Visit note: regional hospital group, sample and medicine flights

The customer links a central laboratory with clinics in hill country, where the road takes over an hour. They want a battery-electric, fixed-wing cargo drone that takes off and lands vertically. They plan on 60 aircraft a year.

**What it must do**
- Carry 2.5 kg in their standard carrier, 100 mm wide, 120 mm long and 150 mm high.
- Fly 45 km on one charge at 20 m/s or more, with two minutes of hover in all.
- Run at 44.4 V nominal, like the rest of their fleet.
- Take off at no more than 20 kg with cargo.

**Where it lives**
- It stands ready to fly, blades at any angle, in a bay 3.0 m wide, 2.3 m long and 0.6 m high.
- For the van it comes apart without tools. Each piece goes on a shelf 1.9 x 0.9 m with 0.6 m of headroom.
- Light rain, -10 to 40 °C.

**Landing**
- The clinics' pads are uneven. Tipped 10 degrees to either side, or 8 degrees fore or aft, nothing but the landing gear may touch the ground.
- It must take a touchdown on one side at 0.5 m/s.

**Safety**
- A nurse will load it. She must be able to cut the supply of every motor from outside, with her hand at least 300 mm from any blade.
- If the motors lose their supply in cruise, the aircraft must still steer in a glide.

The maker is a small unmanned-aircraft firm. It has machining, routing, laser cutting, sheet forming, several kinds of printing, bonding, painting and electronics assembly, and suppliers for castings, mouldings, sheet metal, tubes, motors and batteries. It does no laminating.

## Design

Axes: x to the left wing tip, y aft, z up; y = 0 lies midway between the lift rotors.

## What the aircraft weighs when I size it

The declared mass is 12.5 kg without cargo. I don't rely on that with formed and printed skins: I estimate the pieces at about 14.4 kg, plus 0.9 kg of wiring. With 2.5 kg of cargo I size everything for 17.8 kg, or 174 N.

## Hovering for two minutes, flying for forty

| Choice | Taken | Alternative | Why it loses |
|---|---|---|---|
| Flight | wing, separate lift and cruise drives | multicopter | 45 km at 20 m/s is 37.5 min; at 3.1 kW that takes 1.9 kWh, against 0.71 carried |
| Lift rotors | fixed | tilting forward for cruise | a 7.2 inch pitch must turn at 6,560 rpm to reach 20 m/s before it pulls; the limit is 6,600 |
| Cruise | two 370 mm propellers on the wing | one on the nose | the same disc area needs 523 mm, on an axis only about 117 mm above the floor |
| Booms | removable | bonded to the wing panels | a piece about 1.2 x 1.4 m doesn't fit the shelf |
| Gear | belly pads and boom skids | pads alone | the wing tip touches at about 8.6 degrees |

The wing has about 0.81 m². At a lift coefficient of 1.3 it stalls at √(2 x 174 / (1.225 x 0.81 x 1.3)) = 16 m/s, which leaves a margin below 20.

Energy, with an assumed lift-to-drag ratio of 8 and 60% drive efficiency: 174 / 8 x 45,000 / 0.6 = 1.63 MJ, or 453 Wh. Two minutes at 70 A and 44.4 V add 104 Wh. Two 22.2 V, 16 Ah packs in series hold 710 Wh.

## The front rotors work hardest

The rotors stand at x ±600 and y ±655. I estimate the loaded centre of gravity at y -40, as far aft as stability allows, so cargo is centred at y 15 or ahead of it. A front rotor then carries 174 x 695 / 2,620 = 46 N.

| Drive | Needs | Has |
|---|---|---|
| Lift, direct | 46 N at 29 N per N m (assumed): 1.59 N m | 1.65 rated, 2.7 peak |
| Cruise, direct | 174 / 8 x 20 / 2 / 0.7 (assumed) = 311 W at about 6,500 rpm: 0.46 N m | 0.5 rated, 1 peak |
| Aileron servo | 245 Pa x 0.35 x 0.068 m x 0.034 m: 0.2 N m | 0.5 rated, 1 stall |

The aileron is the largest control surface. At peak the four rotors lift 4 x 2.7 x 29 = 313 N, 1.8 times the weight.

## Carrying lift from pod to fuselage

I take 92 N a rotor as the structural peak (2.7 N m at 34 N per N m).

- **Boom tube, 22/20 carbon:** 92 N x 567 mm from the collar's face is 52 N m; on 331 mm³ that makes 157 MPa.
- **Boom studs, M4, 164 mm apart:** with one rotor pulling alone, the far stud takes 92 x 573 / 164 = 321 N. Tongues on the collars locate the boom; the studs only draw it up to thumb nuts above the wing.
- **Wing joiner, 25/22 carbon:** two rotors, 465 mm outside the root, give 86 N m; on 614 mm³ that is 139 MPa. It reaches 250 mm into each panel. An 8 mm pin 160 mm behind it sets the incidence, and two thumb screws keep the panel on.

The left and right boom plugs are keyed opposite ways, so the booms can't be swapped.

## Skins without laminate

At 60 a year, moulds for injecting shells over a metre long aren't justified. Large smooth skins are formed over a male tool. Intricate pieces are printed in nylon powder, which needs no tool.

| Pieces | Material | Process | What it asks of the shape |
|---|---|---|---|
| Fuselage, boom and wing skins | ASA, 0.9 to 1.0 mm | vacuum forming, routing | halves, with strips behind the seams |
| Centre wing, tail, nacelles, cowls, pod cores, hinge frames | PA12 | powder printing | ways out for the powder |
| Frames, decks, ribs | birch plywood, 3 and 4 mm | laser | flat, with tabs and notches |
| Wing webs | rigid foam, 5 mm | laser | notched over the ribs |
| Boom collars | 6061-T6 | milling | open to the cutter from three sides |
| Motor plates, firewalls | 6061-T6, 3 mm | laser | flat |
| Spars, joiners, boom tubes | carbon tube | bought | straight, round bores |

Warm ASA grows far more than carbon. The ribs outboard of the boom therefore slide on the spar with 0.3 mm of play. Inboard they are bonded, with foam webs about 40 mm apart. From 20 to 40 °C a skin held there is squeezed by 95e-6 x 20 = 0.19%, and it buckles at about 3.8 x (0.9 / 40)² = 0.19%. Sun adds heat, so the webs must stand closer.

Motors, rotors, controllers, servos, connectors, packs and autopilot are bought.

## Standing on an uneven pad

Four rubber pads stand under the belly, and a raked carbon skid under each boom widens the track to about 1,194 mm. The wing tip is 183 mm up and 687 mm outside the skid's foot: atan(183 / 687) = 14.9 degrees. An upright propeller clears a level floor by 28 mm, so the controllers park both level for take-off and landing.

## Current, and what survives a blown fuse

All six motors at peak draw 4 x 45 + 2 x 19 = 218 A, through a 225 A fuse and a pull-out arming plug in the left flank. Autopilot and servos branch off before that fuse and have a 7.5 A fuse of their own. With that feed alone they would still go dead with the motors if either pack failed, so a 7.4 V, 1 Ah reserve battery on the battery deck, ahead of the packs, cuts in by itself. Five servos at stall take 74 W, autopilot, radios and sensors 8 W. From an assumed 500 m above the landing place, a glide at 20 m/s and a lift-to-drag ratio of 8 lasts 200 s: 82 x 200 / 0.9 = 18 kJ, or 5.1 Wh of its 7.4. It charges from the servo regulator and feeds no motor. The autopilot must not arm until it is charged, and must switch it off after landing so that it doesn't run down in the bay; the charge signal and the switch aren't in the model yet.

If all six motors stayed at peak the fuse wouldn't open, so the power board has to bear 218 A. It has four layers of 0.14 mm copper, two to a pole, in bands at least 30 mm wide. That makes 8.4 mm², as much as in the 8 AWG leads that take 109 A to each wing. One layer of 0.07 mm to a pole would have a quarter of that, turn about 24 W into heat instead of 6, and could overheat. Before release the board must still be proved by a heat run at 218 A in 40 °C air.

Leads run inside. One connector at each wing root and one at each boom mate as the pieces go together. Loops in the tail's leads let the avionics deck slide forward into the cargo bay for service.

## Order of building

1. Bond frames and decks, fit the electronics, then bond on the centre wing with its joiner.
2. Close the fuselage shells round them, the nose cap and the tail cone; add the fin.
3. Thread the ribs on the spars, fit strip, webs and hinge frame, and close the wing skins. Add tips, ailerons and nacelles.
4. Thread collars, keels and pod cores on the boom tubes, close the shells and fit skids and motors.
5. Plug on tailplanes, wings and booms. Packs, rotors and propellers follow; the arming plug goes in last.

## Check against the brief

| Target | Verdict |
|---|---|
| 60 a year | not shown; the hours for 1.2 a week must be added up |
| 2.5 kg in the carrier | met: 115 mm clear between the strap slots, 138 x 202 mm opening behind the joiner, over 30 mm free above the carrier |
| 45 km, two minutes' hover | to be tested; 557 of 710 Wh by estimate |
| 20 m/s | to be tested; cruise torque has 8% in hand |
| 44.4 V | met: 2 x 22.2 V |
| 20 kg | met by estimate, 17.8 kg; to be weighed |
| Bay 3.0 x 2.3 x 0.6 m | met: 2,624 x 2,007 x 518 mm, with rotor sweep |
| Shelf, no tools | met: the fuselage is largest, 1,677 x 770 x 518 mm without its tailplanes |
| Rain, -10 to 40 °C | to be tested, once the wing's webs stand closer |
| 10 degrees sideways, 8 fore and aft | met with propellers parked: 14.9 in pure roll, about 10 nose-down, 11 tail-down; not shown over a front pad and a skid, where about 10.5 leaves 9 mm at the wing tip for sag and squeezed rubber, still to be worked out |
| 0.5 m/s on one side | to be tested; about 72 N on a skid |
| Motor cut-off 300 mm from blades | met: about 400 mm |
| Steering without motor supply | met by the separate feed after a blown fuse and by the reserve battery after a failed pack; glide to be tested |

Also open before release:
- An upright propeller touches at about 5 degrees in the worst direction, so landing depends on the parking. To end that, the gear must grow by more than 300 x tan 10° - 28 = 25 mm.
- At peak a boom connector carries 90 A of its 90. It needs a higher rating, or the lift motors a lower limit.
- The cargo hatch's seal is meant to be squeezed 30%, but may get only 15% at one place, which needs thicker tape or another tab.
- The battery hatch has one cross-head screw, so changing packs takes a screwdriver. I have to ask the customer whether it must become a thumb screw.

design.py (build123d, millimetres) builds the pieces and their assembly, and ends with product, the parts list, where each made piece names the folder of its shop programs. Its other words: bodies: what moves as one, the first standing still; joins: how the copies of a body hold; joints: a tree, each at 0 in the pose drawn; loops: pins that close a linkage; cables: drawn only; order: each copy with the way it comes from, and how far; show: about six seconds of the product at work; carries: the load of its use; yearly: how many are made in a year; spec: the ratings, loads, sizes and flows of such a product; drives: what moves each axis; tools: tool points with their payload; balances: it walks, flies, swims or balances. Part 1 of 4:

FILE: design.py
"""Lift-plus-cruise VTOL cargo drone: four lift rotors on two booms, two tractor propellers, five control surfaces.

x runs to the left wing tip, y aft, z up; the origin lies on the floor under the middle of the lift rotors.
The airframe's heights count from its datum, which the landing gear holds STANCE above the floor."""

import functools
import math
from bisect import bisect
from collections import defaultdict
from itertools import accumulate
from typing import NamedTuple

from build123d import *


GLUE, BUTT = 0.1, 0.15  # bond lines: on a face, and between the rims of formed halves
SLIP = 0.3  # play on the diameter of a printed sliding seat
DRAFT = math.tan(math.radians(3))  # of formed halves, at their parting
PRINT_WALL = 0.9
PLY, FRAME_PLY, PLATE = 3, 4, 3
PILOT = {2.2: 1.7, 2.9: 2.3}  # for tapping screws
WASHER = 0.5  # a wave washer, pressed flat
STRIP_W, STRIP_T = 20, 0.8  # strips behind the seams of formed halves

# Fuselage. Rows: y, half width, belly, back, height of the widest line, fullness above and below it.
HULL = [(-597, 5, 92, 100, 96, 2, 2), (-594, 19, 84, 109, 96, 2, 2), (-585, 35, 76, 121, 97, 2, 2.1), (-565, 55, 66, 140, 98, 2, 2.3),
        (-530, 78, 56, 167, 100, 2.1, 2.5), (-480, 99, 45, 194, 102, 2.3, 2.8), (-420, 114, 36, 216, 105, 2.4, 3), (-350, 123, 28, 231, 108, 2.6, 3.2),
        (-270, 127, 21, 239, 110, 2.8, 3.4), (-190, 128, 17, 241, 110, 3, 3.5), (-60, 128, 15, 238, 110, 3, 3.5), (80, 124, 15, 231, 112, 3, 3.5),
        (200, 113, 17, 223, 114, 3, 3.3), (350, 92, 29, 212, 116, 2.8, 3), (500, 72, 44, 199, 116, 2.7, 2.8), (700, 54, 58, 180, 114, 2.6, 2.6),
        (900, 40, 68, 160, 112, 2.5, 2.5), (1010, 30, 76, 146, 111, 2.3, 2.3), (1050, 21, 85, 137, 111, 2.1, 2.1), (1068, 11, 97, 125, 111, 2, 2),
        (1073, 3, 107, 115, 111, 2, 2)]
HULL_WALL = 1.0
LIP, LINER = 8, 1.2  # length and thickness of the bonding lips
SILL_Z = 154
CAP_SEAM = [(-544, SILL_Z), (-468, 45)]  # the nose cap takes knocks and carries the pitot tube
HATCH_SEAM = [(-289, SILL_Z), (-232, 235)]
HATCH_R, HATCH_GAP = 25, 0.6
LATCH_Y = -512
FRONT_Y, REAR_Y, CONE_Y = -198, 182, 706  # joints of centre wing and tail cone
CENTRE_Z, CENTRE_R, CENTRE_LAP = 158, 12, 12  # lower edge of the centre wing, and its lap under the shells
NOSE_FRAME_Y, TAIL_FRAME_Y, FRAME_RIM = -438, 440, 15
CARGO_HATCH = (148, 336, 12)  # width, length, corner
CARGO_HATCH_Y, LEDGE, HATCH_WALL = -16, 5, 1
SEAL_W, SEAL_T, SEAL_GAP = 3, 3, 2.1  # sponge tape on the ledge, and the gap that it is squeezed into
HATCH_TABS = [(-122, 232), (136, 218)]  # y and height of the seat
TAB_SCREW_X, TAB_SCREW_L = 114, 16
TAB_W, TAB_T, TAB_TIP, TAB_CHEEK = 14, 5, 67, 1.5
DECK_Z, DECK_HALF, DECK_FRONT = 61, 84, -446
GIRDER_X, GIRDER_DEPTH, GIRDER_END, PACK_STOP = 30, 22, 9, 12  # under the deck; their ends lie in the frames
FLOOR_Z, FLOOR_HALF = 34, 72
TAIL_DECK_Z, TAIL_DECK_HALF, DECK_SCREW_Y = 112, 52, 170  # one thumb screw holds this deck, which slides forward into the cargo bay
TAB, TAB_X = 24, 30  # tabs of the decks in the frames
PITOT = (0, -584, 124)
STATIC_AT, STATIC_TURN, STATIC_HOLE = (83.5, 410, 116), 8, 3.1  # static ports, square to both flanks
DRAINS, DRAIN_D = [(16, -80), (16, 20)], 4  # on both sides of the belly's seam
STANCE = 20  # from the floor up to the airframe's datum
PADS = {"Front saddle": (80, -125), "Rear saddle": (75, REAR_Y)}
PAD_D, PAD_H = 24, 21
PAD_WALL, SADDLE_WEB, RUNNER_END = 2.5, 4, (6, 18)  # of a pad's post; the webs; how far a runner passes its frames, and its underside there

# Wing. Rows: x, leading edge, trailing edge, depth, height of the chord.
ROOT_X, ROOT_Z, DROOP = 135, 189, 1
WING = [(ROOT_X, -183, 177, 47, 0), (1225, -183, 82, 38, 0)]
WING_TIP = [WING[1], (1255, -179, 78, 36, 0), (1284, -161, 68, 29, 1), (1303, -128, 44, 18, 3), (1312, -88, 0, 6, 6)]
FAIRING = [(70, -195, 180, 46, ROOT_Z), (108, -194, 179, 49, ROOT_Z), (124, -186, 178, 48, ROOT_Z), (*WING[0][:4], ROOT_Z)]
CAMBER, FLAT_FROM, EDGE = 0.042, 0.17, 0.6  # shares of the chord; half the trailing edge
WING_WALL, TIP_WALL = 0.9, 1.0
SKIN_X, ROOT_RIB_END, TIP_PLUG = 139, 151, 9
SPAR, REAR_SPAR = (-108, 10.5), (40, 9)  # y and z in the wing
SPAR_TUBE, SMALL_TUBE, JOINER_TUBE, SLEEVE_TUBE = (22, 20), (10, 8), (25, 22), (28, 25.2)
JOINER_Y, JOINER_Z, JOINER_END, JOINER_PIN = -70, 199, 385, (3, 30)
SLEEVE_L, SLEEVE_SOCKET = 455, 22  # the sleeve runs on to the boom's rib as a torque tube
PIN_Y, PIN_D, PIN_L = 90, 8, 40  # incidence pin
NACELLE_X, NACELLE_Z, NACELLE_WEB = 328, 7, 36
RIB_X = [*(NACELLE_X + way * (NACELLE_WEB - GLUE - PLY / 2) for way in (-1, 1)), 720, 828, 1095]
RIB_TONGUE = (-165, -105, -30)  # front, back and foot of the tongues that carry a nacelle
NOSE_STRIP = 8  # how far the strip behind the leading edge reaches aft
WEB_T, WEB_NOTCH, WEB_RIM = 5, 6, 7  # foam webs between the skins
INNER_WEBS = (152, 587), [(-128, -128), (-90.5, -90.5), (-51, -51), (-15, -15), (21, 21), (58, 54), (93, 81), (126, 104)]  # x of the ends; y of each web there
OUTER_WEBS = (613, 1215), [(-131, -131), (-88, -88), (-48, -48)]
REAR_SPAR_END = 834
WAY_Y, WAY_Z = -14, 12  # cable way through the ribs
WING_SCREWS, WING_SCREW_L, WING_BOSS = [(-150, 196), (62, 199)], 20, 12  # y and z; they are reached through the cargo hatch

# Tail.
TAIL_Z, STUB_X = 95, 62
TAIL = [(STUB_X, 802, 1011, 23, 0), (426, 844, 989, 16, 0)]
TAIL_TIP = [TAIL[1], (453, 852, 987, 14, 0), (471, 877, 986, 11, 0), (481, 917, 984, 7, 0), (485, 956, 982, 4, 0)]
STUB = [(20, 792, 1016, 28, TAIL_Z), (48, 795, 1015, 27, TAIL_Z), (STUB_X, 800, 1012, 24, TAIL_Z)]
TAIL_JOINER_Y, TAIL_JOINER_END, TAIL_PLUG_Y = 858, 240, 886
TAIL_SCREW, TAIL_SEAT, TAIL_TONGUE = (53, 920), 108, (10, 5)
FIN = [(140, 677, 1015, 27, 0), (472, 865, 992, 13, 0)]  # the rows run upward
FIN_TIP = [FIN[1], (484, 873, 991, 12, 0), (493, 884, 989, 9, 0), (498, 904, 984, 4, 0)]
FIN_BLEND = [(722, 3), (750, 8), (800, 10), (860, 10), (920, 10), (970, 7), (1008, 3)]  # y and radius, at the fin's root
FIN_POSTS = [(765, 125, 225), (852, 105, 375)]  # y, foot and head of the tubes in the fin
FIN_WAY_Y = 880
SKID = [(710, 67), (1000, 83)]  # top of the keel in the tail cone
DORSAL = [(470, 2, 170, 202, 180, 2, 2), (540, 6, 165, 207, 178, 2, 2), (622, 9, 160, 215, 174, 2, 2), (690, 10, 155, 225, 170, 2, 2),
          (722, 10, 152, 234, 168, 2, 2), (742, 9, 150, 246, 166, 2, 2)]
DORSAL_END = [(716, 180), (734.5, 240)]  # it ends before it runs out to a feather edge

# Controls
HINGE_D, CHEEK, COVE_GAP, END_GAP = 2, 7, 0.7, 0.6
ROD_OUT = {"aileron": 438, "elevator": -11.7, "rudder": -127}  # the end by which a hinge rod comes out: at the wing tip, the tailplane's root, the belly
ROD_L = {"aileron": 450, "elevator": 357, "rudder": 394}
ROD_SCREW_L, ROD_BUFFER = 6.5, 4  # a screw shuts the bore behind that end; sponge at the other gives as the nylon shrinks in the cold
DIMPLE = (5, 4)  # round the elevator's, for pliers
BUSH, BUSH_L = (3.5, HINGE_D + 0.05), 5
HORN, LINK = 18, 42  # arm and horn; pushrod between its balls
ARM_X, ARM_T, BALL_D, BALL_OUT = 2, 2.5, 4.8, 4
SERVO = (35, 30, 10, 8)  # along its output, length, thickness, output from the end
LUGS = (39, 8, 2)  # on the servo's case: between their holes, width, thickness
PLUG_WAY = (10, 14)  # behind the case, for the plug of its lead
COVER = (62, 48, 1.5, 4)  # length, width, thickness, corner
COVER_AT, COVER_SCREWS = (-17, SERVO[3] - SERVO[1] / 2), [(27, -9), (-27, 9)]
THROW = {"aileron": 20, "elevator": 25, "rudder": 25}

# Nacelles. Rows as for the fuselage, about the propeller's axis.
NACELLE = [(-262, 33, -33, 33, 0, 2, 2), (-257, 43, -44, 43, 0, 2, 2), (-245, 52, -54, 52, 0, 2.1, 2.1), (-220, 57, -60, 58, 0, 2.1, 2.1),
           (-185, 59, -62, 59, 0, 2.1, 2.1), (-120, 56, -58, 52, 0, 2.1, 2.1), (-50, 45, -48, 39, 0, 2, 2), (10, 31, -34, 26, 0, 2, 2), (60, 14, -16, 9, 0, 2, 2)]
COWL_Y, COWL_SPLIT, COWL_WALL, COWL_MOUTH = -187, -9, 1.1, 55
COWL_SCREWS, COWL_SCREW_Z, COWL_SEAT = (-196, -226), -16, 53
NACELLE_WALL, NACELLE_TOP_WALL, BULKHEAD, OUTLET_Y = 1.5, 1.0, 3, 5
FIREWALL_Y, POSTS = -239, (60, 32)
CRUISE_ESC_Z = -36

# Booms. Rows from the middle aft: y and z of the back, y and z of the belly, half width.
BOOM_X, ROTOR_Y = 600, 655
BOOM = [(0, -13, 0, -60, 24), (150, -13, 150, -60, 24), (280, -11, 280, -56, 24), (400, -6, 402, -49, 23), (485, 2, 492, -39, 23), (540, 13, 556, -26, 25),
        (573, 27, 612, -11, 30), (593, 42, 665, 8, 37), (605, 56, 693, 30, 41), (611, 66, 699, 54, 42), (615, 76, 696, 76, 41)]
BOOM_WALL, RIM_Z, BOOM_TOP = 1.0, 69, -13
SPINE_Z, SPINE_END = -28, 455
STUD_Y, STUD_L = 82, (60, 45)
STUD_SEATS = (36, 21)  # heights of the thumb nuts' seats over the chord
COLLAR_D, COLLAR_W, COLLAR_TONGUE, COLLAR_TOP, COLLAR_THREAD, COLLAR_R = 28, 12, 10, 3, 12, 2.2
POST_D, SEAT_D = 24, 12
BELLY_Z, COLLAR_FOOT, FOOT_W, FOOT_THREAD = -60, -58.6, 6, 11  # screws from below hold the shell to the collars and the plug's seat
FORMER_Y, BOOM_WAY_X = 255, 17
KEEL_W, KEEL_POSTS, KEEL_KEY, POD_SOCKET = 14, (170, 335), 4, 45
POD_WINDOWS = [(482, -19, 22), (516, -14, 22), (550, -5, 24), (584, 8, 26)]  # y, z and diameter, in the keel of a pod's core
VENT = [(633, -1), (671, 16)]  # under each pod
POD_DECK_Z, PLATE_D, PLATE_SCREW_R, PLATE_WAY_R, KEEL_FLANGE = 48, 76, 31, 27, 12
LIFT_ESC_Z, NUT_DEPTH = 34, 5  # in a pod: its controller, and the nuts under its motor plate
SKID_ROOT, SKID_TUBE_L, SKID_SOCKET = (275, -64), 315, (14, 55)  # under each boom: y and z of its upper end, length, its socket's diameter and depth
SKID_CRADLE, SKID_WEB, SKID_LAP = 36, 4, 6  # widths of its mount's cradle and web, and how far they pass the keel's former and post
SKID_FOOT, SKID_CAP = (16, 16), 3  # diameter and depth of its rubber cap; from the tube's end to the middle of the cap's ball

# Motors
BASE_D, BASE_T, TOWER_D, MOTOR_PCD, SHAFT_D, SHAFT_ROOM = 40, 6, 22, 30, 8, 16
SPIGOT, RING_WALL, MAGNET_T, AIR_GAP = 2, 1.5, 2, 0.5


class Motor(NamedTuple):
    can: float  # over the rotor ring
    stack_z: float
    stack: float
    tower: float
    bell_z: float  # underside of the bell
    legs: float  # by which the bell stands on the ring, with air windows between them
    seat_z: float  # where the propeller sits
    seat_d: float
    slots: int
    poles: int
    spokes: int


LIFT = Motor(70, 9.5, 15, 27, 31, 6, 36.5, 26, 24, 28, 6)
CRUISE = Motor(50, 10.5, 14, 28, 30, 0, 47, 18, 12, 14, 5)
RING_Z, BELL_T, SPOKE = 7.5, 4, 6
LEG_T, LEG_W, LEAD_NOTCH = 3.5, 7, (10, 13.5)
HUB_D, HUB_T, HUB_PCD, HUB_PLATE = 28, 6, 16, (23, 2)
PILOT_D, PILOT_L, TIP_D, TIP_L = 10, 5, 4, 12
PROP_HUB_D, PROP_HUB_T, PROP_BORE, CRUISE_SHAFT_END, CRUISE_THREAD = 22, 13, 6, 77, 19
# Blades. Rows: radius, chord, depth, pitch angle, height, sweep.
ROTOR_BLADE = [(7, 18, 5, 0, 3, 0), (17, 20, 5, 0, 3, 0), (38, 32, 5, 14, 4, 0), (65, 50, 5, 19, 3, -2), (95, 54, 5, 17, 3, -3), (160, 44, 4, 11, 3, -2),
               (230, 29, 2.6, 7, 3, -2), (266, 18, 1.8, 6, 3, -5), (279.4, 6, 1, 6, 3, -9)]
PROP_BLADE = [(6, 15, 9, 30, 6.5, 0), (20, 18, 7, 38, 6.5, 0), (48, 30, 5, 38, 6.5, 0), (75, 32, 4, 29, 8, 0), (125, 24, 3, 18, 10, 0),
              (170, 14, 1.8, 14, 12, -2), (185, 6, 1, 13, 12.5, -4)]
ROTOR_ANGLES = {"front left": -36, "rear left": 8, "front right": -23, "rear right": 43}
PROP_ANGLES = {"left": 128, "right": 40}

# Electrics
ESC, ESC_EARS, EAR_T = (52, 24, 11), 58, 3.5
PACK, PACK_Y = (76, 190, 65), -315
PACK_PAD = (152, 20, 4)  # under the packs at each strap; they keep them off the rangefinder
PACK_Z = DECK_Z + PLY + PACK_PAD[2]
STRAP_Y, STRAP_W = (PACK_Y - 42, PACK_Y + 42), 20
CARGO_Y, LASHING, LASHING_SLOT = 15, (120, 100), 5
BOARD, BOARD_Y, BOARD_HOLES, STANDOFF = (110, 84, 1.6), -138, (98, 72), 8
BOARD_IN, BOARD_OUT, INLET_HOLE, WIRE_HOLE = (11, -33), [(46, -20), (46, -4)], 5.4, 4.4  # wire pads, on both sides
BOARD_LEADS, BOARD_FEED = (22, 34), (-37, 34)  # small sockets: on both sides, and the converters' own feed
HOOD_H, HOOD_WALL = 13, 1
WING_PLUG, BOOM_PLUG, TAIL_PLUG, MAIN_PLUG = (14, 44, 16), (18, 22, 13), (6, 12, 9), (16, 32, 24)  # height, width, length of a half
BOOM_PLUG_Z, PLUG_PAD, PLUG_GRIP = -1.5, 1.5, 0.02
MAIN_PLUG_AT, FUSE_AT, FUSE_EARS = (-52, -199), (70, -186), 52
SMALL_FUSE_AT, REGULATOR_AT = (14, -196), (71, -122)
RESERVE_AT = (0, -434)  # ahead of the packs' stops, and low enough for the packs to pass over it
ARMING_AT, ARMING_WINDOW = (98, 157, 76), 38  # the pull-out plug, under the button
BUTTON_AT, BUTTON_HOLE = (101, 168.9, 110), 11  # under the wing's trailing edge, out of reach of every blade
RANGER, RANGER_AT, RANGER_WINDOW = (32, 32, 20), (-55, -236), 24
AIRSPEED_AT = (-70, -122)
PILOT_Y, DAMPERS, DAMPER_H = 245, (70, 80), 10
RADIO_Y, GNSS_Y = 332, 396


# ---------------------------------------------------------------- tools for the shapes


def block(x0, x1, y0, y1, z0, z1):
    return Solid.make_box(x1 - x0, y1 - y0, z1 - z0, Plane((x0, y0, z0)))


def rod(a, b, d, d2=None):
    """A cylinder or cone from a to b."""
    way = Vector(b) - Vector(a)
    plane = Plane(a, z_dir=way)
    return Solid.make_cone(d / 2, d2 / 2, way.length, plane) if d2 else Solid.make_cylinder(d / 2, way.length, plane)


def along_span(x0, x1, at, d):
    return rod((x0, *at), (x1, *at), d)


def between(x0=-2000, x1=2000, y0=-2000, y1=2000, z0=-600, z1=600):
    return block(x0, x1, y0, y1, z0, z1)


def rounded(corners):
    """A flat face through corners (u, v) or (u, v, radius)."""
    face = Face(Wire.make_polygon([c[:2] for c in corners]))
    for c in (c for c in corners if len(c) > 2):
        face = face.fillet_2d(c[2], [face.vertices().sort_by_distance((*c[:2], 0))[0]])
    return face


def oblong(x, y, length, width, radius):
    return rounded([(x + i * length / 2, y + j * width / 2, radius) for i, j in ((-1, -1), (1, -1), (1, 1), (-1, 1))])


def upright(face, z0=-300, z1=300):
    return Solid.extrude(Pos(0, 0, z0) * face, (0, 0, z1 - z0))


def across(face, x0=-200, x1=200):
    """A side view (y, z) drawn through the width."""
    return Solid.extrude(Plane.YZ.offset(x0) * face, (x1 - x0, 0, 0))


def on_line(line, z, aft=0):
    """The place at height z on a line of the side view, moved aft."""
    (y0, z0), (y1, z1) = line
    return y0 + (y1 - y0) * (z - z0) / (z1 - z0) + aft, z


def arcs(points):
    threes = zip(points[::2], points[1::2], points[2::2])
    return [Edge.make_three_point_arc(a, b, c) if (b - a).cross((c - a).normalized()).length > 0.002 else Edge.make_line(a, c) for a, b, c in threes]


def eased(rows, count, sizes):
    """More rows, on curves that pass through the given ones and never overshoot them."""
    steps = [max(abs(v - u) for u, v in zip(a[:sizes], b[:sizes])) ** 0.6 for a, b in zip(rows, rows[1:])]
    rates = [[(v - u) / h for u, v in zip(a, b)] for a, b, h in zip(rows, rows[1:], steps)]
    slopes = [rates[0], *([2 * p * q / (p + q) if p * q > 0 else 0 for p, q in zip(a, b)] for a, b in zip(rates, rates[1:])), rates[-1]]
    out = []
    for i in range(count):
        s, k = i * sum(steps) / (count - 1), 0
        while k < len(steps) - 1 and s > steps[k]:
            s, k = s - steps[k], k + 1
        t, h = s / steps[k], steps[k]
        out.append(tuple((1 + 2 * t) * (1 - t) ** 2 * a + t * (1 - t) ** 2 * h * p + t * t * (3 - 2 * t) * b + t * t * (t - 1) * h * q
                         for a, b, p, q in zip(rows[k], rows[k + 1], slopes[k], slopes[k + 1])))
    return out


def quarter(fullness, count=7):
    """Evenly spaced points on a quarter of a superellipse, from its crown to its side."""
    fine = [(math.sin(k * math.pi / 400) ** (2 / fullness), math.cos(k * math.pi / 400) ** (2 / fullness)) for k in range(200)] + [(1, 0)]
    run = [0, *accumulate(math.dist(a, b) for a, b in zip(fine, fine[1:]))]
    spots = [(bisect(run, s := run[-1] * j / count) - 1, s) for j in range(1, count)]
    return [fine[0], *(tuple(u + (v - u) * (s - run[i]) / (run[i + 1] - run[i]) for u, v in zip(fine[i], fine[i + 1])) for i, s in spots), fine[-1]]


def half_section(back, belly, half, widest, above, below, draft):
    """Points from the back round the left side to the belly."""
    up = (back - belly).normalized()
    return [widest + Vector(half * u, 0, 0) + (end - widest - up * (way * draft * half * u)) * v
            for end, way, points in ((back, 1, quarter(above)), (belly, -1, quarter(below)[-2::-1])) for u, v in points]


def sections(rows, count, draft=0):
    return [half_section(Vector(0, y, z1), Vector(0, y, z0), half, Vector(0, y, mid), above, below, draft) for y, half, z0, z1, mid, above, below in eased(rows, count, 4)]


def inward(grid, wall):
    """The sections of the surface that lies one wall further in."""
    out = []
    for i, row in enumerate(grid):
        before, after = grid[max(i - 1, 0)], grid[min(i + 1, len(grid) - 1)]
        square = Vector(1, 0, 0).cross(row[0] - row[-1]).normalized()
        rounds = [Vector(1, 0, 0), *(b - a for a, b in zip(row, row[2:])), Vector(-1, 0, 0)]
        normals = [t.cross(b - a).normalized() for t, a, b in zip(rounds, before, after)]
        flat = [n - square * n.dot(square) for n in normals]
        out.append([p - n * (wall / n.dot(n)) for p, n in zip(row, flat)])
    return out


def lofted(grid, draft=0, skirt=None):
    """A body through half sections: whole, or its left half, which runs on past the parting by skirt."""
    wires = []
    for row in grid:
        up = (row[0] - row[-1]).normalized()
        ways = [(Vector(1, 0, 0) - up * draft) * (row[1] - row[0]).length, (Vector(-1, 0, 0) - up * draft) * (row[-1] - row[-2]).length]
        edges = [Edge.make_spline(row, ways, parameters=list(range(len(row))), scale=False)]
        if skirt is None:
            edges.append(Edge.make_spline([Vector(-p.X, p.Y, p.Z) for p in row[::-1]], [Vector(w.X, -w.Y, -w.Z) for w in ways[::-1]], parameters=list(range(len(row))), scale=False))
        else:
            corners = [row[-1], *([row[-1] + ways[1].normalized() * skirt, row[0] - ways[0].normalized() * skirt] if skirt else []), row[0]]
            edges += [Edge.make_line(a, b) for a, b in zip(corners, corners[1:])]
        wires.append(Wire(edges))
    return Solid.make_loft(wires)


@functools.cache
def hull(wall=0, skirt=None):
    grid = sections(HULL, 40, DRAFT)
    return lofted(inward(grid, wall)[1:-1] if wall else grid, DRAFT, skirt)


@functools.cache
def nacelle(wall=0):
    grid = sections(NACELLE, 18)
    return lofted(inward(grid, wall) if wall else grid)


@functools.cache
def boom(wall=0, skirt=0):
    """The left half of a boom, whose sections fan from upright to level in the pods."""
    rows = eased(BOOM, 22, 5)
    ends = [(Vector(0, way * y1, z1), Vector(0, way * y0, z0), half) for way, part in ((-1, rows[:0:-1]), (1, rows)) for y1, z1, y0, z0, half in part]
    grid = [half_section(back, belly, half, (back + belly) / 2, 2.05, 2.05, DRAFT) for back, belly, half in ends]
    return lofted(inward(grid, wall) if wall else grid, DRAFT, skirt)


def station(rows, x):
    """The row of a straight-tapered panel at x."""
    share = (x - rows[0][0]) / (rows[1][0] - rows[0][0])
    return tuple(a + (b - a) * share for a, b in zip(*rows))


def foil_point(row, camber, side, share, wall=0):
    """A point of a four-digit NACA section, on its upper (1) or lower (-1) side, one wall inside."""
    x, lead, trail, depth, lift = row

    def at(s):
        if camber and side < 0 and FLAT_FROM < s < 1:  # the wing's underside is flat
            return at(FLAT_FROM) + (at(1) - at(FLAT_FROM)) * ((s - FLAT_FROM) / (1 - FLAT_FROM))
        half = 5 * depth * (0.2969 * s ** 0.5 - 0.126 * s - 0.3516 * s ** 2 + 0.2843 * s ** 3 - 0.1036 * s ** 4) + EDGE * s
        mean = camber * (trail - lead) * (s / 0.2 - (s / 0.4) ** 2 if s < 0.4 else (0.2 + 0.8 * s - s * s) / 0.36)
        return Vector(x, lead + (trail - lead) * s, lift + mean + side * half)

    if not share:
        return at(0) + Vector(0, wall, 0)
    along = (at(share) - at(share - 1e-7)).normalized()
    return at(share) + Vector(0, along.Z, -along.Y) * (side * wall)


def foil_edge(row, camber, side, wall=0, last=1):
    points = [foil_point(row, camber, side, last * (k / 14) ** 2, wall) for k in range(15)]
    ways = [Vector(0, 0, points[1].Z - points[0].Z), points[-1] * 1.5 - points[-2] * 2 + points[-3] * 0.5]
    return Edge.make_spline(points, ways, parameters=list(range(15)), scale=False)


def foil_wire(row, camber, wall=0):
    """A closed section; inside a wall it ends where the two sides come within a millimetre."""
    last = 1 - (2 * max(wall - EDGE, 0) + 1) / (2.3 * row[3]) * (wall > 0)
    upper, lower = (foil_edge(row, camber, side, wall, last) for side in (1, -1))
    return Wire([upper, Edge.make_line(upper @ 1, lower @ 1), lower])


def foil_body(rows, camber=0, wall=0):
    return Solid.make_loft([foil_wire(row, camber, wall) for row in rows])


def panel(rows, x0, x1, camber=0, wall=0):
    return foil_body([station(rows, x0), station(rows, x1)], camber, wall)


def both_ways(rows):
    return [(-r[0], *r[1:]) for r in rows[::-1]] + rows


def wing(x0, x1, wall=0):
    return panel(WING, x0, x1, CAMBER, wall)


def wing_half(side, x0, x1, skirt=0):
    """The wing above (1) or below (-1) its chord; with a skirt, the room in that skin, which runs on past the chord."""
    wires = []
    for x in (x0, x1):
        edge = foil_edge(station(WING, x), CAMBER, side, WING_WALL if skirt else 0, 0.999 if skirt else 1)
        nose, tail = edge @ 0, edge @ 1
        corners = [tail, Vector(x, tail.Y + skirt / 4, -side * skirt), Vector(x, nose.Y - skirt / 4, -side * skirt), nose] if skirt else [tail, Vector(x, tail.Y, 0), nose]
        wires.append(Wire([edge, *(Edge.make_line(a, b) for a, b in zip(corners, corners[1:]))]))
    return Solid.make_loft(wires)


def mirrored(part):
    with BuildPart() as other:
        add(part)
        mirror(about=Plane.YZ, mode=Mode.REPLACE)
    return other.part


class Control(NamedTuple):
    """A hinge line in its panel: x along it, y aft, the linkage on the side of -z."""
    frame: Location
    length: float
    radii: tuple  # of the surface's nose, at its ends
    servo: Vector  # the face of the servo's case, on its output's axis

    def radius(self, x):
        return self.radii[0] + (self.radii[1] - self.radii[0]) * x / self.length

    def cone(self, x0, x1, more):
        return self.frame * rod((x0, 0, 0), (x1, 0, 0), 2 * (self.radius(x0) + more), 2 * (self.radius(x1) + more))

    def bore(self, x0, x1, d=HINGE_D + 2 * GLUE, d2=None):
        return self.frame * rod((x0, 0, 0), (x1, 0, 0), d, d2)

    def bushes(self, gap):
        """Where the bushes begin and which way they run: in the surface's ends, or across a gap in the cheeks."""
        return [(-gap, -1 if gap else 1), (self.length + gap, 1 if gap else -1)]

    def bush_seats(self, gap):
        return [self.bore(x - way * 0.3, x + way * BUSH_L, BUSH[0] + GLUE) for x, way in self.bushes(gap)]

    def notch(self, gap, corner=None):
        """The cut-out in the panel, seen from above; the skins overhang the surface's nose."""
        front = [(x, -0.65 * self.radius(x) - 0.5, *([corner] if corner else [])) for x in (-gap, self.length + gap)]
        return rounded([*front, (self.length + gap, 150), (-gap, 150)])

    def window(self, gap):
        return oblong(self.servo.X + COVER_AT[0], self.servo.Y + COVER_AT[1], COVER[0] + 2 * gap, COVER[1] + 2 * gap, COVER[3] + gap)


def along_rod(kind, depth):
    """The place on a hinge line that lies so far in from the outer end of its rod."""
    return ROD_OUT[kind] - math.copysign(1, ROD_OUT[kind]) * depth


def control(rows, camber, x0, x1, share, servo_x, servo_z):
    ends = [[foil_point(station(rows, x), camber, side, share) for side in (1, -1)] for x in (x0, x1)]
    a, b = ((upper + lower) / 2 for upper, lower in ends)
    return Control(Plane(a, x_dir=b - a, z_dir=(b - a).cross(Vector(0, 1, 0))).location, (b - a).length,
                   tuple((upper.Z - lower.Z) / 2 for upper, lower in ends), Vector(servo_x, -math.sqrt(LINK ** 2 - servo_z ** 2), servo_z))


AILERON = control(WING, CAMBER, 856, 1206, 0.76, 70, -6.5)
ELEVATOR = control(TAIL, 0, 74, 406, 0.7, 70, -2.5)
RUDDER = control(FIN, 0, 208, 460, 0.76, 60, -2.5)

WING_AT = Pos(ROOT_X, 0, ROOT_Z) * Rot(0, DROOP, 0) * Pos(-ROOT_X, 0, 0)
IN_WING = WING_AT.inverse()
NACELLE_AT = Pos(NACELLE_X, 0, NACELLE_Z)
TAIL_AT = Pos(0, 0, TAIL_Z)
FIN_AT = Plane((0, 0, 0), x_dir=(0, 0, 1), z_dir=(-1, 0, 0)).location
STATIC_PORT_AT = Pos(STATIC_AT) * Rot(0, 0, STATIC_TURN) * Rot(0, 90, 0)
UP = (Align.CENTER, Align.CENTER, Align.MIN)
DOWN = (Align.CENTER, Align.CENTER, Align.MAX)


# ---------------------------------------------------------------- fuselage


def hatch_side(aft=0, down=0):
    """The battery hatch in the side view, grown aft and downward."""
    sill = SILL_Z - down
    return rounded([(-700, sill), (*on_line(HATCH_SEAM, sill, aft), HATCH_R + down), on_line(HATCH_SEAM, 270, aft), (-700, 270)])


def cap_side(aft=0, top=SILL_Z):
    return rounded([(-700, -20), on_line(CAP_SEAM, -20, aft), on_line(CAP_SEAM, top, aft), (-700, top)])


def centre_side(gap=0):
    front, rear, low = FRONT_Y + gap, REAR_Y - gap, CENTRE_Z + gap
    return rounded([(front, low, CENTRE_R - gap), (rear, low, CENTRE_R - gap), (rear, 270), (front, 270)])


def hull_shell(y0, y1):
    return (hull(0, 0) & between(BUTT / 2, y0=y0, y1=y1)) - hull(HULL_WALL, 1)


def hull_layer(outer, inner, region):
    """What lies in a region between two depths under the fuselage's skin."""
    return (hull(outer) & region) - hull(inner)


@functools.cache
def fuselage_half():
    """One shell from the nose cap to the tail cone."""
    with BuildPart() as shell:
        add(hull_shell(CAP_SEAM[0][0] - 5, CONE_Y - GLUE))
        add(across(centre_side()), mode=Mode.SUBTRACT)
        add(across(hatch_side()), mode=Mode.SUBTRACT)
        add(across(cap_side(top=SILL_Z + 30)), mode=Mode.SUBTRACT)
        add([rod((x, y, 0), (x, y, FLOOR_Z), DRAIN_D) for x, y in DRAINS], mode=Mode.SUBTRACT)
        add(STATIC_PORT_AT * rod((0, 0, -5), (0, 0, 5), STATIC_HOLE), mode=Mode.SUBTRACT)
    return shell.part


def arming_window():
    return Pos(*ARMING_AT[1:]) * Face(Wire.make_circle(ARMING_WINDOW / 2))


def make_fuselage_left():
    with BuildPart() as shell:
        add(fuselage_half())
        add(rod(BUTTON_AT, Vector(BUTTON_AT) + (30, 0, 0), BUTTON_HOLE), mode=Mode.SUBTRACT)  # the arming button
        add(across(arming_window(), 0), mode=Mode.SUBTRACT)  # the arming plug
    return shell.part


def make_fuselage_right():
    with BuildPart() as shell:
        add(mirrored(fuselage_half()))
        with Locations((*RANGER_AT, 0)):
            Cylinder(RANGER_WINDOW / 2, 2 * DECK_Z, mode=Mode.SUBTRACT)  # the rangefinder looks down here
    return shell.part


def seam_strip(y0, z0, z1):
    """Lies behind the seam of the fuselage's halves, as far as the tail cone's lip"""
    under = HULL_WALL + GLUE
    with BuildPart() as strip:
        add(hull(under) & between(-STRIP_W / 2, STRIP_W / 2, y0, CONE_Y - LIP - 4 - GLUE, z0, z1))
        add(hull(under + STRIP_T), mode=Mode.SUBTRACT)
    return strip.part


def make_belly_strip():
    return seam_strip(CAP_SEAM[1][0] + LIP + 4, 0, TAIL_Z)


def make_back_strip():
    return seam_strip(REAR_Y + FRAME_PLY / 2 + GLUE, SILL_Z, 300)


def pad_saddle(x, y, frames=None):
    """Spans the belly, with a hollow post for a pad at each end. It lies under a frame, or two runners carry the posts to the frames ahead and behind"""
    r, seat, (past, end_z) = PAD_D / 2 + 1.5, PAD_H - STANCE, RUNNER_END
    flange = oblong(0, y, 2 * x, 2 * r - 4, 4)
    with BuildPart() as saddle:
        add(block(-x, x, y - SADDLE_WEB / 2, y + SADDLE_WEB / 2, seat + 8, DECK_Z))
        for at in (-x, x) if frames else ():
            front, rear = frames[0] - past, frames[1] + past
            flange += oblong(at, (front + rear) / 2, 2 * r - 4, rear - front + 2 * past, 6)
            runner = rounded([(front, DECK_Z), (front, end_z, 4), (y - 8, seat + 1), (y + 8, seat + 1), (rear, end_z, 4), (rear, DECK_Z)])
            add(across(runner, at - SADDLE_WEB / 2, at + SADDLE_WEB / 2))
        add(hull(-GLUE - LINER) & upright(flange.faces()[0], 0, DECK_Z - 1))
        with Locations((-x, y, seat - 1.5), (x, y, seat - 1.5)):
            Cylinder(r, DECK_Z, align=UP)
            Cylinder(PAD_D / 2 + 0.2, 1.5 + GLUE, align=UP, mode=Mode.SUBTRACT)
        with Locations((-x, y, seat + PAD_WALL), (x, y, seat + PAD_WALL)):
            Cylinder(r - PAD_WALL, DECK_Z, align=UP, mode=Mode.SUBTRACT)
        add(hull(-GLUE), mode=Mode.SUBTRACT)
    return saddle.part


def make_front_saddle():
    return pad_saddle(*PADS["Front saddle"], (FRONT_Y, JOINER_Y))


def make_rear_saddle():
    return pad_saddle(*PADS["Rear saddle"])


def make_arming_holder():
    """Bonded to the rear frame and round the window in the left flank"""
    (x, y, z), under = ARMING_AT, HULL_WALL + GLUE
    at = Plane(ARMING_AT, x_dir=(0, 1, 0), z_dir=(1, 0, 0)).location
    with BuildPart() as holder:
        add(hull_layer(under, under + LINER, at * rod((0, 0, 0), (0, 0, 30), ARMING_WINDOW + 6)))
        add(hull(under) & at * plug_room(MAIN_PLUG, 1.8, -12, 30))
        add(hull(under) & block(x, x + 30, y, REAR_Y - FRAME_PLY / 2 - GLUE, z - 8, z + 8))  # foot
        add(at * plug_room(MAIN_PLUG, GLUE, -13, 0), mode=Mode.SUBTRACT)
        add(at * plug_room(MAIN_PLUG, 0.5, 0, 31), mode=Mode.SUBTRACT)
        add(at * funnel(MAIN_PLUG, (0.5, 0.5), 0, -1), mode=Mode.SUBTRACT)
    return holder.part


def make_nose_cap():
    under = HULL_WALL + GLUE
    with BuildPart() as cap:
        add(hull() & across(cap_side(-0.3)))
        add(hull(under) & across(cap_side(LIP + 2, SILL_Z - 12)))  # lip
        add(hull(under + LINER), mode=Mode.SUBTRACT)
        add(hull(HULL_WALL) & across(cap_side(-5, SILL_Z + 5)) & between(y0=PITOT[1] - 6), mode=Mode.SUBTRACT)
        add(rod((0, PITOT[1] - 1, PITOT[2]), (0, PITOT[1] + 18, PITOT[2]), 9))  # boss for the pitot tube
        add(rod((0, PITOT[1] - 9, PITOT[2]), (0, PITOT[1] + 30, PITOT[2]), 4 + 2 * GLUE), mode=Mode.SUBTRACT)
    return cap.part


def make_coaming():
    """Stiffens the battery opening, and is the lip that the hatch sits over"""
    under = HULL_WALL + GLUE
    strip = across(hatch_side(LIP + 2, LIP) - hatch_side(-5, -4)) & between(y0=LATCH_Y - 8)
    with BuildPart() as coaming:
        add(hull_layer(under, under + LINER, strip))
        add(hull(under + 0.5) & between(y0=LATCH_Y - 6, y1=LATCH_Y + 6, z0=SILL_Z - 6, z1=SILL_Z))  # latch bar
        with Locations((0, LATCH_Y, SILL_Z)):
            Hole(2, 6)  # M3 insert
    return coaming.part


def make_battery_hatch():
    wall, seam = HATCH_WALL, on_line(HATCH_SEAM, 238)[0]
    under = HULL_WALL + GLUE + LINER + 0.15
    with BuildPart() as hatch:
        add(hull_layer(0, wall, across(hatch_side(-HATCH_GAP, -0.15))))
        add(hull_layer(wall / 2, 4, across(hatch_side(-7, -6) - hatch_side(-9, -8))))  # bead along the rim
        add(hull_layer(wall / 2, under + 2, between(-12, 12, seam - 18, seam - 10, 200)))  # tongue
        add(hull_layer(under, under + 2.2, between(-11, 11, seam - 12, seam + 1, 200)))
        add(hull(wall / 2) & rod((0, LATCH_Y, SILL_Z), (0, LATCH_Y, 220), 11))  # boss for the latch screw
        with Locations((0, LATCH_Y, 200)):
            CounterBoreHole(1.7, 3.1, 200 - SILL_Z - 16)
    return hatch.part


def cargo_outline(more=0):
    width, length, corner = CARGO_HATCH
    return upright(oblong(0, CARGO_HATCH_Y, width + 2 * more, length + 2 * more, corner + more), CENTRE_Z + 20)


def plug_room(size, more, z0, z1):
    """About a connector that mates along z."""
    return block(-size[0] / 2 - more, size[0] / 2 + more, -size[1] / 2 - more, size[1] / 2 + more, z0, z1)


def funnel(size, more, z0, z1):
    """A lead-in to a pocket of this size at z1, wider on each side by more at z0."""
    return Solid.make_loft([Pos(0, 0, z) * Wire.make_rect(size[0] + k * more[0], size[1] + k * more[1]) for z, k in ((z0, 2), (z1, 0))])


WING_PLUG_AT = Pos(ROOT_X, WAY_Y, ROOT_Z + WAY_Z) * Rot(0, 90, 0)
TAIL_PLUG_AT = Pos(STUB_X, TAIL_PLUG_Y, TAIL_Z) * Rot(0, 90, 0)


def make_centre_wing():
    """The top of the fuselage between the wings, with both root fairings: it carries the joiner, and laps under both shells."""
    rows, under, ledge = both_ways(eased(FAIRING, 7, 3)), HULL_WALL + GLUE, HATCH_WALL + SEAL_GAP
    front, rear = FRONT_Y + FRAME_PLY / 2 + GLUE, REAR_Y - FRAME_PLY / 2 - GLUE
    with BuildPart() as centre:
        add(hull() & across(centre_side(0.3)))
        add(foil_body(rows, CAMBER))
        add(hull(HULL_WALL) - cargo_outline(3), mode=Mode.SUBTRACT)
        add(hull(ledge + 1.4) & cargo_outline(4), mode=Mode.SUBTRACT)
        for way in (1, -1):
            room = foil_body(rows, CAMBER, HULL_WALL) & between(*sorted((way * (CARGO_HATCH[0] / 2 + 8), way * (ROOT_X - 3))))
            add(room, mode=Mode.SUBTRACT)
        add(cargo_outline(HATCH_GAP) - hull(ledge), mode=Mode.SUBTRACT)  # ledge of the cargo hatch
        add(cargo_outline(-LEDGE), mode=Mode.SUBTRACT)
        for y0, y1 in ((front, front + LINER), (rear - LINER, rear)):  # flanges that are bonded to the frames
            add(hull_layer(HULL_WALL / 2, LIP, between(-66, 66, y0, y1, CENTRE_Z)))
        add(rod((1 - ROOT_X, JOINER_Y, JOINER_Z), (ROOT_X - 1, JOINER_Y, JOINER_Z), JOINER_TUBE[0] + 4))  # sleeve
        add(block(-70, 70, JOINER_Y - FRAME_PLY / 2 - 0.5, JOINER_Y + FRAME_PLY / 2 + 0.5, CENTRE_Z + 16, JOINER_Z))  # foot, forked over the spar frame
        for way in (1, -1):
            add(block(-40, 40, *sorted(JOINER_Y + way * (FRAME_PLY / 2 + GLUE + t) for t in (0, LINER)), CENTRE_Z + 3, CENTRE_Z + 20))
        add(rod((0, JOINER_Y - 20, JOINER_Z), (0, JOINER_Y + 20, JOINER_Z), JOINER_PIN[0] + GLUE), mode=Mode.SUBTRACT)
        solids = [hull_layer(under, under + LINER, between(0, 200, front, rear, CENTRE_Z - CENTRE_LAP, CENTRE_Z + 5)),  # lap
                  hull_layer(HULL_WALL / 2, under + 0.5, between(0, 200, front + CENTRE_R, rear - CENTRE_R, CENTRE_Z + 0.6, CENTRE_Z + 4.5)),
                  rod((ROOT_X - 26, PIN_Y, JOINER_Z), (ROOT_X - 1, PIN_Y, JOINER_Z), PIN_D + 5), WING_PLUG_AT * plug_room(WING_PLUG, 1.6, -WING_PLUG[2], -1)]
        holes = [rod((0, JOINER_Y, JOINER_Z), (ROOT_X + 1, JOINER_Y, JOINER_Z), JOINER_TUBE[0] + 2 * GLUE),
                 rod((ROOT_X - 1, JOINER_Y, JOINER_Z), (ROOT_X + 0.2, JOINER_Y, JOINER_Z), JOINER_TUBE[0], JOINER_TUBE[0] + 2.4),
                 rod((60, JOINER_Y, JOINER_Z), (60, JOINER_Y, JOINER_Z + 20), 3),  # epoxy is injected here once the pin has centred the joiner
                 rod((ROOT_X - 30, PIN_Y, JOINER_Z), (ROOT_X + 1, PIN_Y, JOINER_Z), PIN_D + SLIP),
                 rod((ROOT_X - 1, PIN_Y, JOINER_Z), (ROOT_X + 0.2, PIN_Y, JOINER_Z), PIN_D, PIN_D + 2.4),
                 WING_PLUG_AT * plug_room(WING_PLUG, GLUE, -WING_PLUG[2] - 1, 1)]
        for at in WING_SCREWS:
            solids.append(along_span(ROOT_X - WING_BOSS, ROOT_X - 1, at, 12))
            holes.append(along_span(ROOT_X - WING_BOSS - 1, ROOT_X + 1, at, 4.8))
        for y, seat in HATCH_TABS:  # a tab lies between two cheeks, and swings only once its screw is backed off
            inner, outer, half = CARGO_HATCH[0] / 2 + 1, TAB_SCREW_X + 8, TAB_W / 2 + SLIP
            bridge = upright(oblong((inner + outer) / 2, y, outer - inner, 2 * half + 3, 5), ROOT_Z + 4, seat)
            solids += [bridge - hull(HULL_WALL / 2) - foil_body(rows, CAMBER, HULL_WALL / 2), rod((TAB_SCREW_X, y, seat - 12), (TAB_SCREW_X, y, seat - 1), 12)]
            solids += [block(inner + 8, inner + 22, *sorted((y + way * half, y + way * (half + 1.5))), seat - 0.5, seat + TAB_CHEEK) for way in (1, -1)]
            holes += [rod((TAB_SCREW_X, y, seat - 6), (TAB_SCREW_X, y, seat + 1), 6), rod((TAB_SCREW_X, y, seat - 22), (TAB_SCREW_X, y, seat), 5.4)]  # M5 insert
        for shapes, mode in ((solids, Mode.ADD), (holes, Mode.SUBTRACT)):
            for shape in shapes:
                add([shape, shape.mirror(Plane.YZ)], mode=mode)
    return centre.part


def make_cargo_hatch():
    width, length, corner = CARGO_HATCH
    with BuildPart() as hatch:
        add(hull_layer(0, HATCH_WALL, cargo_outline()))
        add(hull_layer(HATCH_WALL / 2, HATCH_WALL + SEAL_GAP - GLUE, cargo_outline(-0.1) - cargo_outline(-1.1)))  # the rim stops on the ledge, outside the seal
        for way in (1, -1):
            edge = width / 2 - LEDGE - 0.6
            add(hull_layer(HATCH_WALL / 2, LIP, between(*sorted((way * (edge - 1), way * edge)), CARGO_HATCH_Y - length / 2 + corner, CARGO_HATCH_Y + length / 2 - corner, CENTRE_Z)))  # bead
            for y, seat in HATCH_TABS:  # pads under the tabs
                add(block(*sorted((way * (TAB_TIP - 1), way * (width / 2 - 0.5))), y - 6, y + 6, seat - 15, seat) - hull(HATCH_WALL / 2))
    return hatch.part


def make_hatch_seal():
    ledge = HATCH_WALL + SEAL_GAP
    return hull_layer(ledge - SEAL_T, ledge, cargo_outline(SEAL_W + 0.3 - LEDGE) - cargo_outline(0.3 - LEDGE))


def make_hatch_tab():
    """Keeps the cargo hatch down."""
    with BuildPart() as tab:
        with BuildSketch():
            with Locations((0, (TAB_TIP - TAB_SCREW_X + TAB_W / 2) / 2)):
                SlotOverall(TAB_SCREW_X - TAB_TIP + TAB_W / 2, TAB_W, rotation=90)
            Circle(2.75, mode=Mode.SUBTRACT)
        extrude(amount=TAB_T)
    return tab.part


def inner_outline(half_body, y, thickness, count):
    """The left half of the outline that a flat frame at y may have in a shell, as points from the back to the belly."""
    skin = max(half_body.faces(), key=lambda f: f.area)
    sides = []
    for at in (y - thickness / 2, y + thickness / 2):
        edge = skin.intersect(Face.make_rect(900, 900, Plane.XZ.offset(-at))).edges()[0]
        points = [edge @ (k / count) for k in range(count + 1)]
        sides.append([Vector(p.X, p.Z) for p in (points if points[0].Z > points[-1].Z else points[::-1])])
    middle = (sides[0][0] + sides[0][-1]) / 2
    return [min(pair, key=lambda p: (p - middle).length) for pair in zip(*sides)]


def outline_face(points, rim=0):
    middle, half = (points[0] + points[-1]) / 2, Vector(max(p.X for p in points), (points[0].Y - points[-1].Y) / 2)
    left = [middle + Vector((p.X - middle.X) * (1 - rim / half.X), (p.Y - middle.Y) * (1 - rim / half.Y)) for p in points]
    return Face(Wire(arcs(left[::-1]) + arcs([Vector(-p.X, p.Y) for p in left])))

def frame(y, bars, slots=(), top=None, wells=(), notches=()):
    """A plywood ring at y, with cross bars (from, to), slots for tabs at these heights, wells (height, width, depth) and notches (x, foot, width, depth)"""
    points = inner_outline(hull(HULL_WALL + GLUE, 0), y, FRAME_PLY, 32)
    with BuildPart() as ring:
        with BuildSketch(Plane.XZ):
            add(outline_face(points))
            opening = outline_face(points[::2], FRAME_RIM)
            for z0, z1 in bars:
                opening -= rounded([(-200, z0), (200, z0), (200, z1), (-200, z1)])
            add(opening, mode=Mode.SUBTRACT)
            for seam, beside, way in [(points[-1], points[-2], 1), (points[0], points[1], -1)][:1 + (y > REAR_Y)]:  # for the seams' strips
                half, floor = STRIP_W / 2 + 0.3, seam.Y + way * (STRIP_T + GLUE)
                rise = (beside.Y - seam.Y) * half / beside.X
                add(rounded([(0, floor), (-half, floor + rise), (-half, floor - way * 5), (half, floor - way * 5), (half, floor + rise)][::way]), mode=Mode.SUBTRACT)
            for x, z, width, depth in notches:
                with Locations((x, z)):
                    Rectangle(width, depth, align=(Align.CENTER, Align.MIN), mode=Mode.SUBTRACT)
            if top:
                with Locations((0, top)):
                    Rectangle(400, 200, align=(Align.CENTER, Align.MIN), mode=Mode.SUBTRACT)
            for z in slots:
                with Locations((-TAB_X, z + PLY / 2), (TAB_X, z + PLY / 2)):
                    Rectangle(TAB + 2 * GLUE, PLY + 2 * GLUE, mode=Mode.SUBTRACT)
            for z, width, depth in wells:
                with Locations((0, z)):
                    SlotOverall(width, depth, mode=Mode.SUBTRACT)
        extrude(amount=FRAME_PLY / 2, both=True)
    return ring.part


BATTERY_NOTCHES = [(0, DECK_Z, 2 * (DECK_HALF + GLUE), PLY + 1), (0, DECK_Z, 2 * PACK[0] + 3, PACK[2] + PLY),
                   *((way * GIRDER_X, DECK_Z - GIRDER_END, PLY + 2 * GLUE, GIRDER_END + 1) for way in (1, -1))]


def make_nose_frame():
    return frame(NOSE_FRAME_Y, [(0, DECK_Z)], top=SILL_Z - LIP - 6, notches=BATTERY_NOTCHES)


def make_front_frame():
    return frame(FRONT_Y, [(0, DECK_Z)], wells=[(42, 42, 18)], notches=BATTERY_NOTCHES)


def make_spar_frame():
    laps = [(way * 131, CENTRE_Z - CENTRE_LAP - 1, 20, 40) for way in (1, -1)]  # for the centre wing's laps
    return frame(JOINER_Y, [(0, DECK_Z + 11), (CENTRE_Z - 2, 300)], [DECK_Z, FLOOR_Z], CENTRE_Z + 16, [(49, 130, 11)], laps)


def make_rear_frame():
    ways = [(0, TAIL_DECK_Z, 2 * TAIL_DECK_HALF + 1, 10), *((way * DAMPERS[0] / 2, TAIL_DECK_Z - 8, 11, 10) for way in (1, -1))]  # for the deck and the dampers' nuts
    return frame(REAR_Y, [(0, FLOOR_Z + 11), (TAIL_DECK_Z - 20, TAIL_DECK_Z + 6)], [FLOOR_Z], notches=ways)


def make_tail_frame():
    slots = [(x, TAIL_DECK_Z, TAB + 1, PLY + 0.4) for x in (-TAB_X, TAB_X)]  # the deck's tabs slide in dry
    return frame(TAIL_FRAME_Y, [(TAIL_DECK_Z - 8, TAIL_DECK_Z + 10)], notches=slots)


def make_deck_bracket():
    """Bonded on the rear frame, under the front of the tail deck"""
    back, low = REAR_Y - FRAME_PLY / 2 - GLUE, TAIL_DECK_Z - 16
    with BuildPart() as bracket:
        add(block(-16, 16, back - 2.5, back, low, TAIL_DECK_Z))
        add(upright(rounded([(-5, back - 1), (-5, DECK_SCREW_Y - 5, 4), (5, DECK_SCREW_Y - 5, 4), (5, back - 1)]), low, TAIL_DECK_Z))
        with Locations((0, DECK_SCREW_Y, TAIL_DECK_Z)):
            Hole(2, TAIL_DECK_Z - low)  # M3 insert
    return bracket.part


def deck_face(half, y0, y1, ends, straps=(), strap_half=0):
    """A deck between two frames, with tabs at the ends named by 1 (aft) and -1, and notches for straps."""
    face = rounded([(-half, y0, 6), (half, y0, 6), (half, y1, 6), (-half, y1, 6)])
    for way in ends:
        for x in (-TAB_X, TAB_X):
            y = y1 if way > 0 else y0
            face += Pos(x, y) * Face.make_rect(TAB, 2 * FRAME_PLY)
    for y in straps:
        for way in (1, -1):
            face -= Pos(way * (strap_half + 10), y) * Face.make_rect(20, STRAP_W + 2)
    return face


def make_battery_deck():
    with BuildPart() as deck:
        with BuildSketch():
            add(deck_face(DECK_HALF, DECK_FRONT, JOINER_Y - FRAME_PLY / 2, [1], STRAP_Y, PACK[0] + 0.5))
            with Locations((0, STRAP_Y[0])), GridLocations(0, STRAP_Y[1] - STRAP_Y[0], 1, 2):  # windows between and beside the girders
                RectangleRounded(2 * GIRDER_X - 16, 60, 8, mode=Mode.SUBTRACT)
                with GridLocations(2 * GIRDER_X + 44, 0, 2, 1):
                    RectangleRounded(28, 60, 8, mode=Mode.SUBTRACT)
            with Locations((0, RANGER_AT[1])):  # and in the rangefinder's row
                RectangleRounded(2 * GIRDER_X - 16, 48, 8, mode=Mode.SUBTRACT)
                with Locations((GIRDER_X + 22, -4)):
                    RectangleRounded(28, 40, 8, mode=Mode.SUBTRACT)
            with Locations((0, PACK_Y)), GridLocations(2 * GIRDER_X, PACK[1] + PACK_STOP + 1, 2, 2):
                Rectangle(PLY + 2 * GLUE, PACK_STOP + 2 * GLUE, mode=Mode.SUBTRACT)  # for the girders' stops
            with Locations((0, BOARD_Y)):
                RectangleRounded(BOARD_HOLES[0] - 18, BOARD_HOLES[1] + 10, 10, mode=Mode.SUBTRACT)
                with GridLocations(*BOARD_HOLES, 2, 2):
                    Circle(1.7, mode=Mode.SUBTRACT)
            with Locations(FUSE_AT), GridLocations(0, FUSE_EARS, 1, 2):
                Circle(1.7, mode=Mode.SUBTRACT)
            with Locations(RANGER_AT):
                RectangleRounded(RANGER[0] + 1, RANGER[1] + 1, 3, mode=Mode.SUBTRACT)  # the rangefinder drops in from above
        extrude(amount=PLY)
    return deck.part


def make_deck_girder():
    """Carries the packs to the nose frame and the front frame, and stops them fore and aft"""
    front, rear = (PACK_Y + way * (PACK[1] + 1) / 2 for way in (-1, 1))
    first, last = NOSE_FRAME_Y + FRAME_PLY / 2 + GLUE, FRONT_Y - FRAME_PLY / 2 - GLUE
    end, low, high = DECK_Z - GIRDER_END, DECK_Z - GIRDER_DEPTH, PACK_Z + PACK_STOP
    with BuildPart() as girder:
        with BuildSketch(Plane.YZ):
            add(rounded([(front, DECK_Z), (front, high - 2), (front - 2, high), (front - 6, high), (front - PACK_STOP, DECK_Z + PLY), (front - PACK_STOP, DECK_Z),
                         (first - FRAME_PLY, DECK_Z), (first - FRAME_PLY, end), (first, end), (first, end - 5), (first + 50, low),
                         (last - 50, low), (last, end - 5), (last, end), (last + FRAME_PLY, end), (last + FRAME_PLY, DECK_Z),
                         (rear + PACK_STOP, DECK_Z), (rear + PACK_STOP, DECK_Z + PLY), (rear + 6, high), (rear + 2, high), (rear, high - 2), (rear, DECK_Z)]))
            with Locations(*((y, DECK_Z) for y in STRAP_Y)):
                Rectangle(STRAP_W + 2, 4, mode=Mode.SUBTRACT)  # for the straps
        extrude(amount=PLY / 2, both=True)
    return girder.part


def make_board_hood():
    """Keeps hands, cargo and drips off the power board. It goes on over the soldered leads"""
    length, width = BOARD[0] + 1, BOARD[1] + 1
    with BuildPart() as hood:
        with BuildSketch(Plane.XY.offset(-BOARD[2] - 2)):
            RectangleRounded(length + 2 * HOOD_WALL, width + 2 * HOOD_WALL, 4 + HOOD_WALL)
        extrude(amount=BOARD[2] + 2 + HOOD_H + HOOD_WALL)
        add(upright(oblong(0, 0, length, width, 4), -10, HOOD_H), mode=Mode.SUBTRACT)
        with GridLocations(*BOARD_HOLES, 2, 2):
            Cylinder(4.2, HOOD_H + HOOD_WALL, align=UP)
            with Locations((0, 0, HOOD_H + HOOD_WALL)):
                CounterBoreHole(1.7, 3.3, HOOD_H + HOOD_WALL - LINER)
        with BuildSketch():
            for way in (1, -1):
                with Locations((way * BOARD_IN[0], BOARD_IN[1] - 10)):
                    SlotCenterToCenter(20, 9, rotation=90)
                with Locations(*((way * (x + 10), y) for x, y in BOARD_OUT)):
                    SlotCenterToCenter(20, 7.5)
            with Locations(BOARD_LEADS):
                Rectangle(19, 9)
            with Locations((-BOARD_LEADS[0], BOARD_LEADS[1] - 1), (BOARD_FEED[0], BOARD_FEED[1] - 1)):
                Rectangle(11, 12)
        extrude(amount=2 * HOOD_H, both=True, mode=Mode.SUBTRACT)
    return hood.part


def make_cargo_floor():
    with BuildPart() as floor:
        with BuildSketch():
            add(deck_face(FLOOR_HALF, JOINER_Y + FRAME_PLY / 2, REAR_Y - FRAME_PLY / 2, [1, -1]))
            with Locations((0, CARGO_Y)), GridLocations(*LASHING, 2, 2):
                SlotOverall(STRAP_W + 6, LASHING_SLOT, rotation=90, mode=Mode.SUBTRACT)  # for the straps
        extrude(amount=PLY)
    return floor.part


def make_tail_deck():
    with BuildPart() as deck:
        with BuildSketch():
            add(deck_face(TAIL_DECK_HALF, DECK_SCREW_Y - 9, TAIL_FRAME_Y - FRAME_PLY / 2 - 0.5, [1]))
            with Locations((0, DECK_SCREW_Y)):
                Circle(1.8, mode=Mode.SUBTRACT)
            with Locations((0, PILOT_Y)):
                RectangleRounded(52, 110, 10, mode=Mode.SUBTRACT)
                with GridLocations(*DAMPERS, 2, 2):
                    Circle(2.2, mode=Mode.SUBTRACT)
        extrude(amount=PLY)
    return deck.part


def make_autopilot_tray():
    with BuildPart() as tray:
        with BuildSketch():
            RectangleRounded(DAMPERS[0] + 16, DAMPERS[1] + 16, 8)
            with GridLocations(DAMPERS[0] + 18, 0, 2, 1):
                RectangleRounded(36, DAMPERS[1] - 24, 8, mode=Mode.SUBTRACT)
            with GridLocations(*DAMPERS, 2, 2):
                Circle(2.2, mode=Mode.SUBTRACT)
        extrude(amount=PLY)
    return tray.part


# ---------------------------------------------------------------- control surfaces


def control_surface(c, rows, camber):
    """A hollow surface with a round nose, a bearing at each end and its horn."""
    x0 = c.frame.position.X - 20
    x1, horn_x = x0 + c.length + 40, c.servo.X + ARM_X
    with BuildPart() as surface:
        add(panel(rows, x0, x1, camber) & c.frame * block(0, c.length, 0, 200, -50, 50))
        add(c.cone(0, c.length, -0.15) & c.frame * block(-1, c.length + 1, -20, 0, -20, 20))
        bays = [(8, horn_x - 1), (horn_x + ARM_T + 1, c.length * 0.6), (c.length * 0.6 + 1, c.length - 8)]
        room = panel(rows, x0, x1, camber, PRINT_WALL)
        for a, b in bays:
            add(room & c.frame * block(a, b, 0, 200, -50, 50), mode=Mode.SUBTRACT)
            add(c.cone(a, b, -PRINT_WALL - 0.25) & c.frame * block(a - 1, b + 1, -20, 0.5, -20, 20), mode=Mode.SUBTRACT)
        with BuildSketch(Plane(c.frame * Plane.YZ.offset(horn_x).location)):
            root = 1.5 - c.radius(horn_x)
            Polygon((1, root), (-1, 4 - HORN), (0, -HORN), (3, -HORN - 1.5), (22, root + 4), align=None)
            with Locations((0, -HORN)):
                Circle(3.5)
                Circle(1.1, mode=Mode.SUBTRACT)
        extrude(amount=ARM_T)
        add([c.bore(-1, c.length + 1, HINGE_D + SLIP), *c.bush_seats(0)], mode=Mode.SUBTRACT)
        add(c.frame * rod((-1, 8, -0.6 * bool(camber)), (c.length + 1, 5.5, -0.6 * bool(camber)), 4.2), mode=Mode.SUBTRACT)  # lets the powder out
    return surface.part
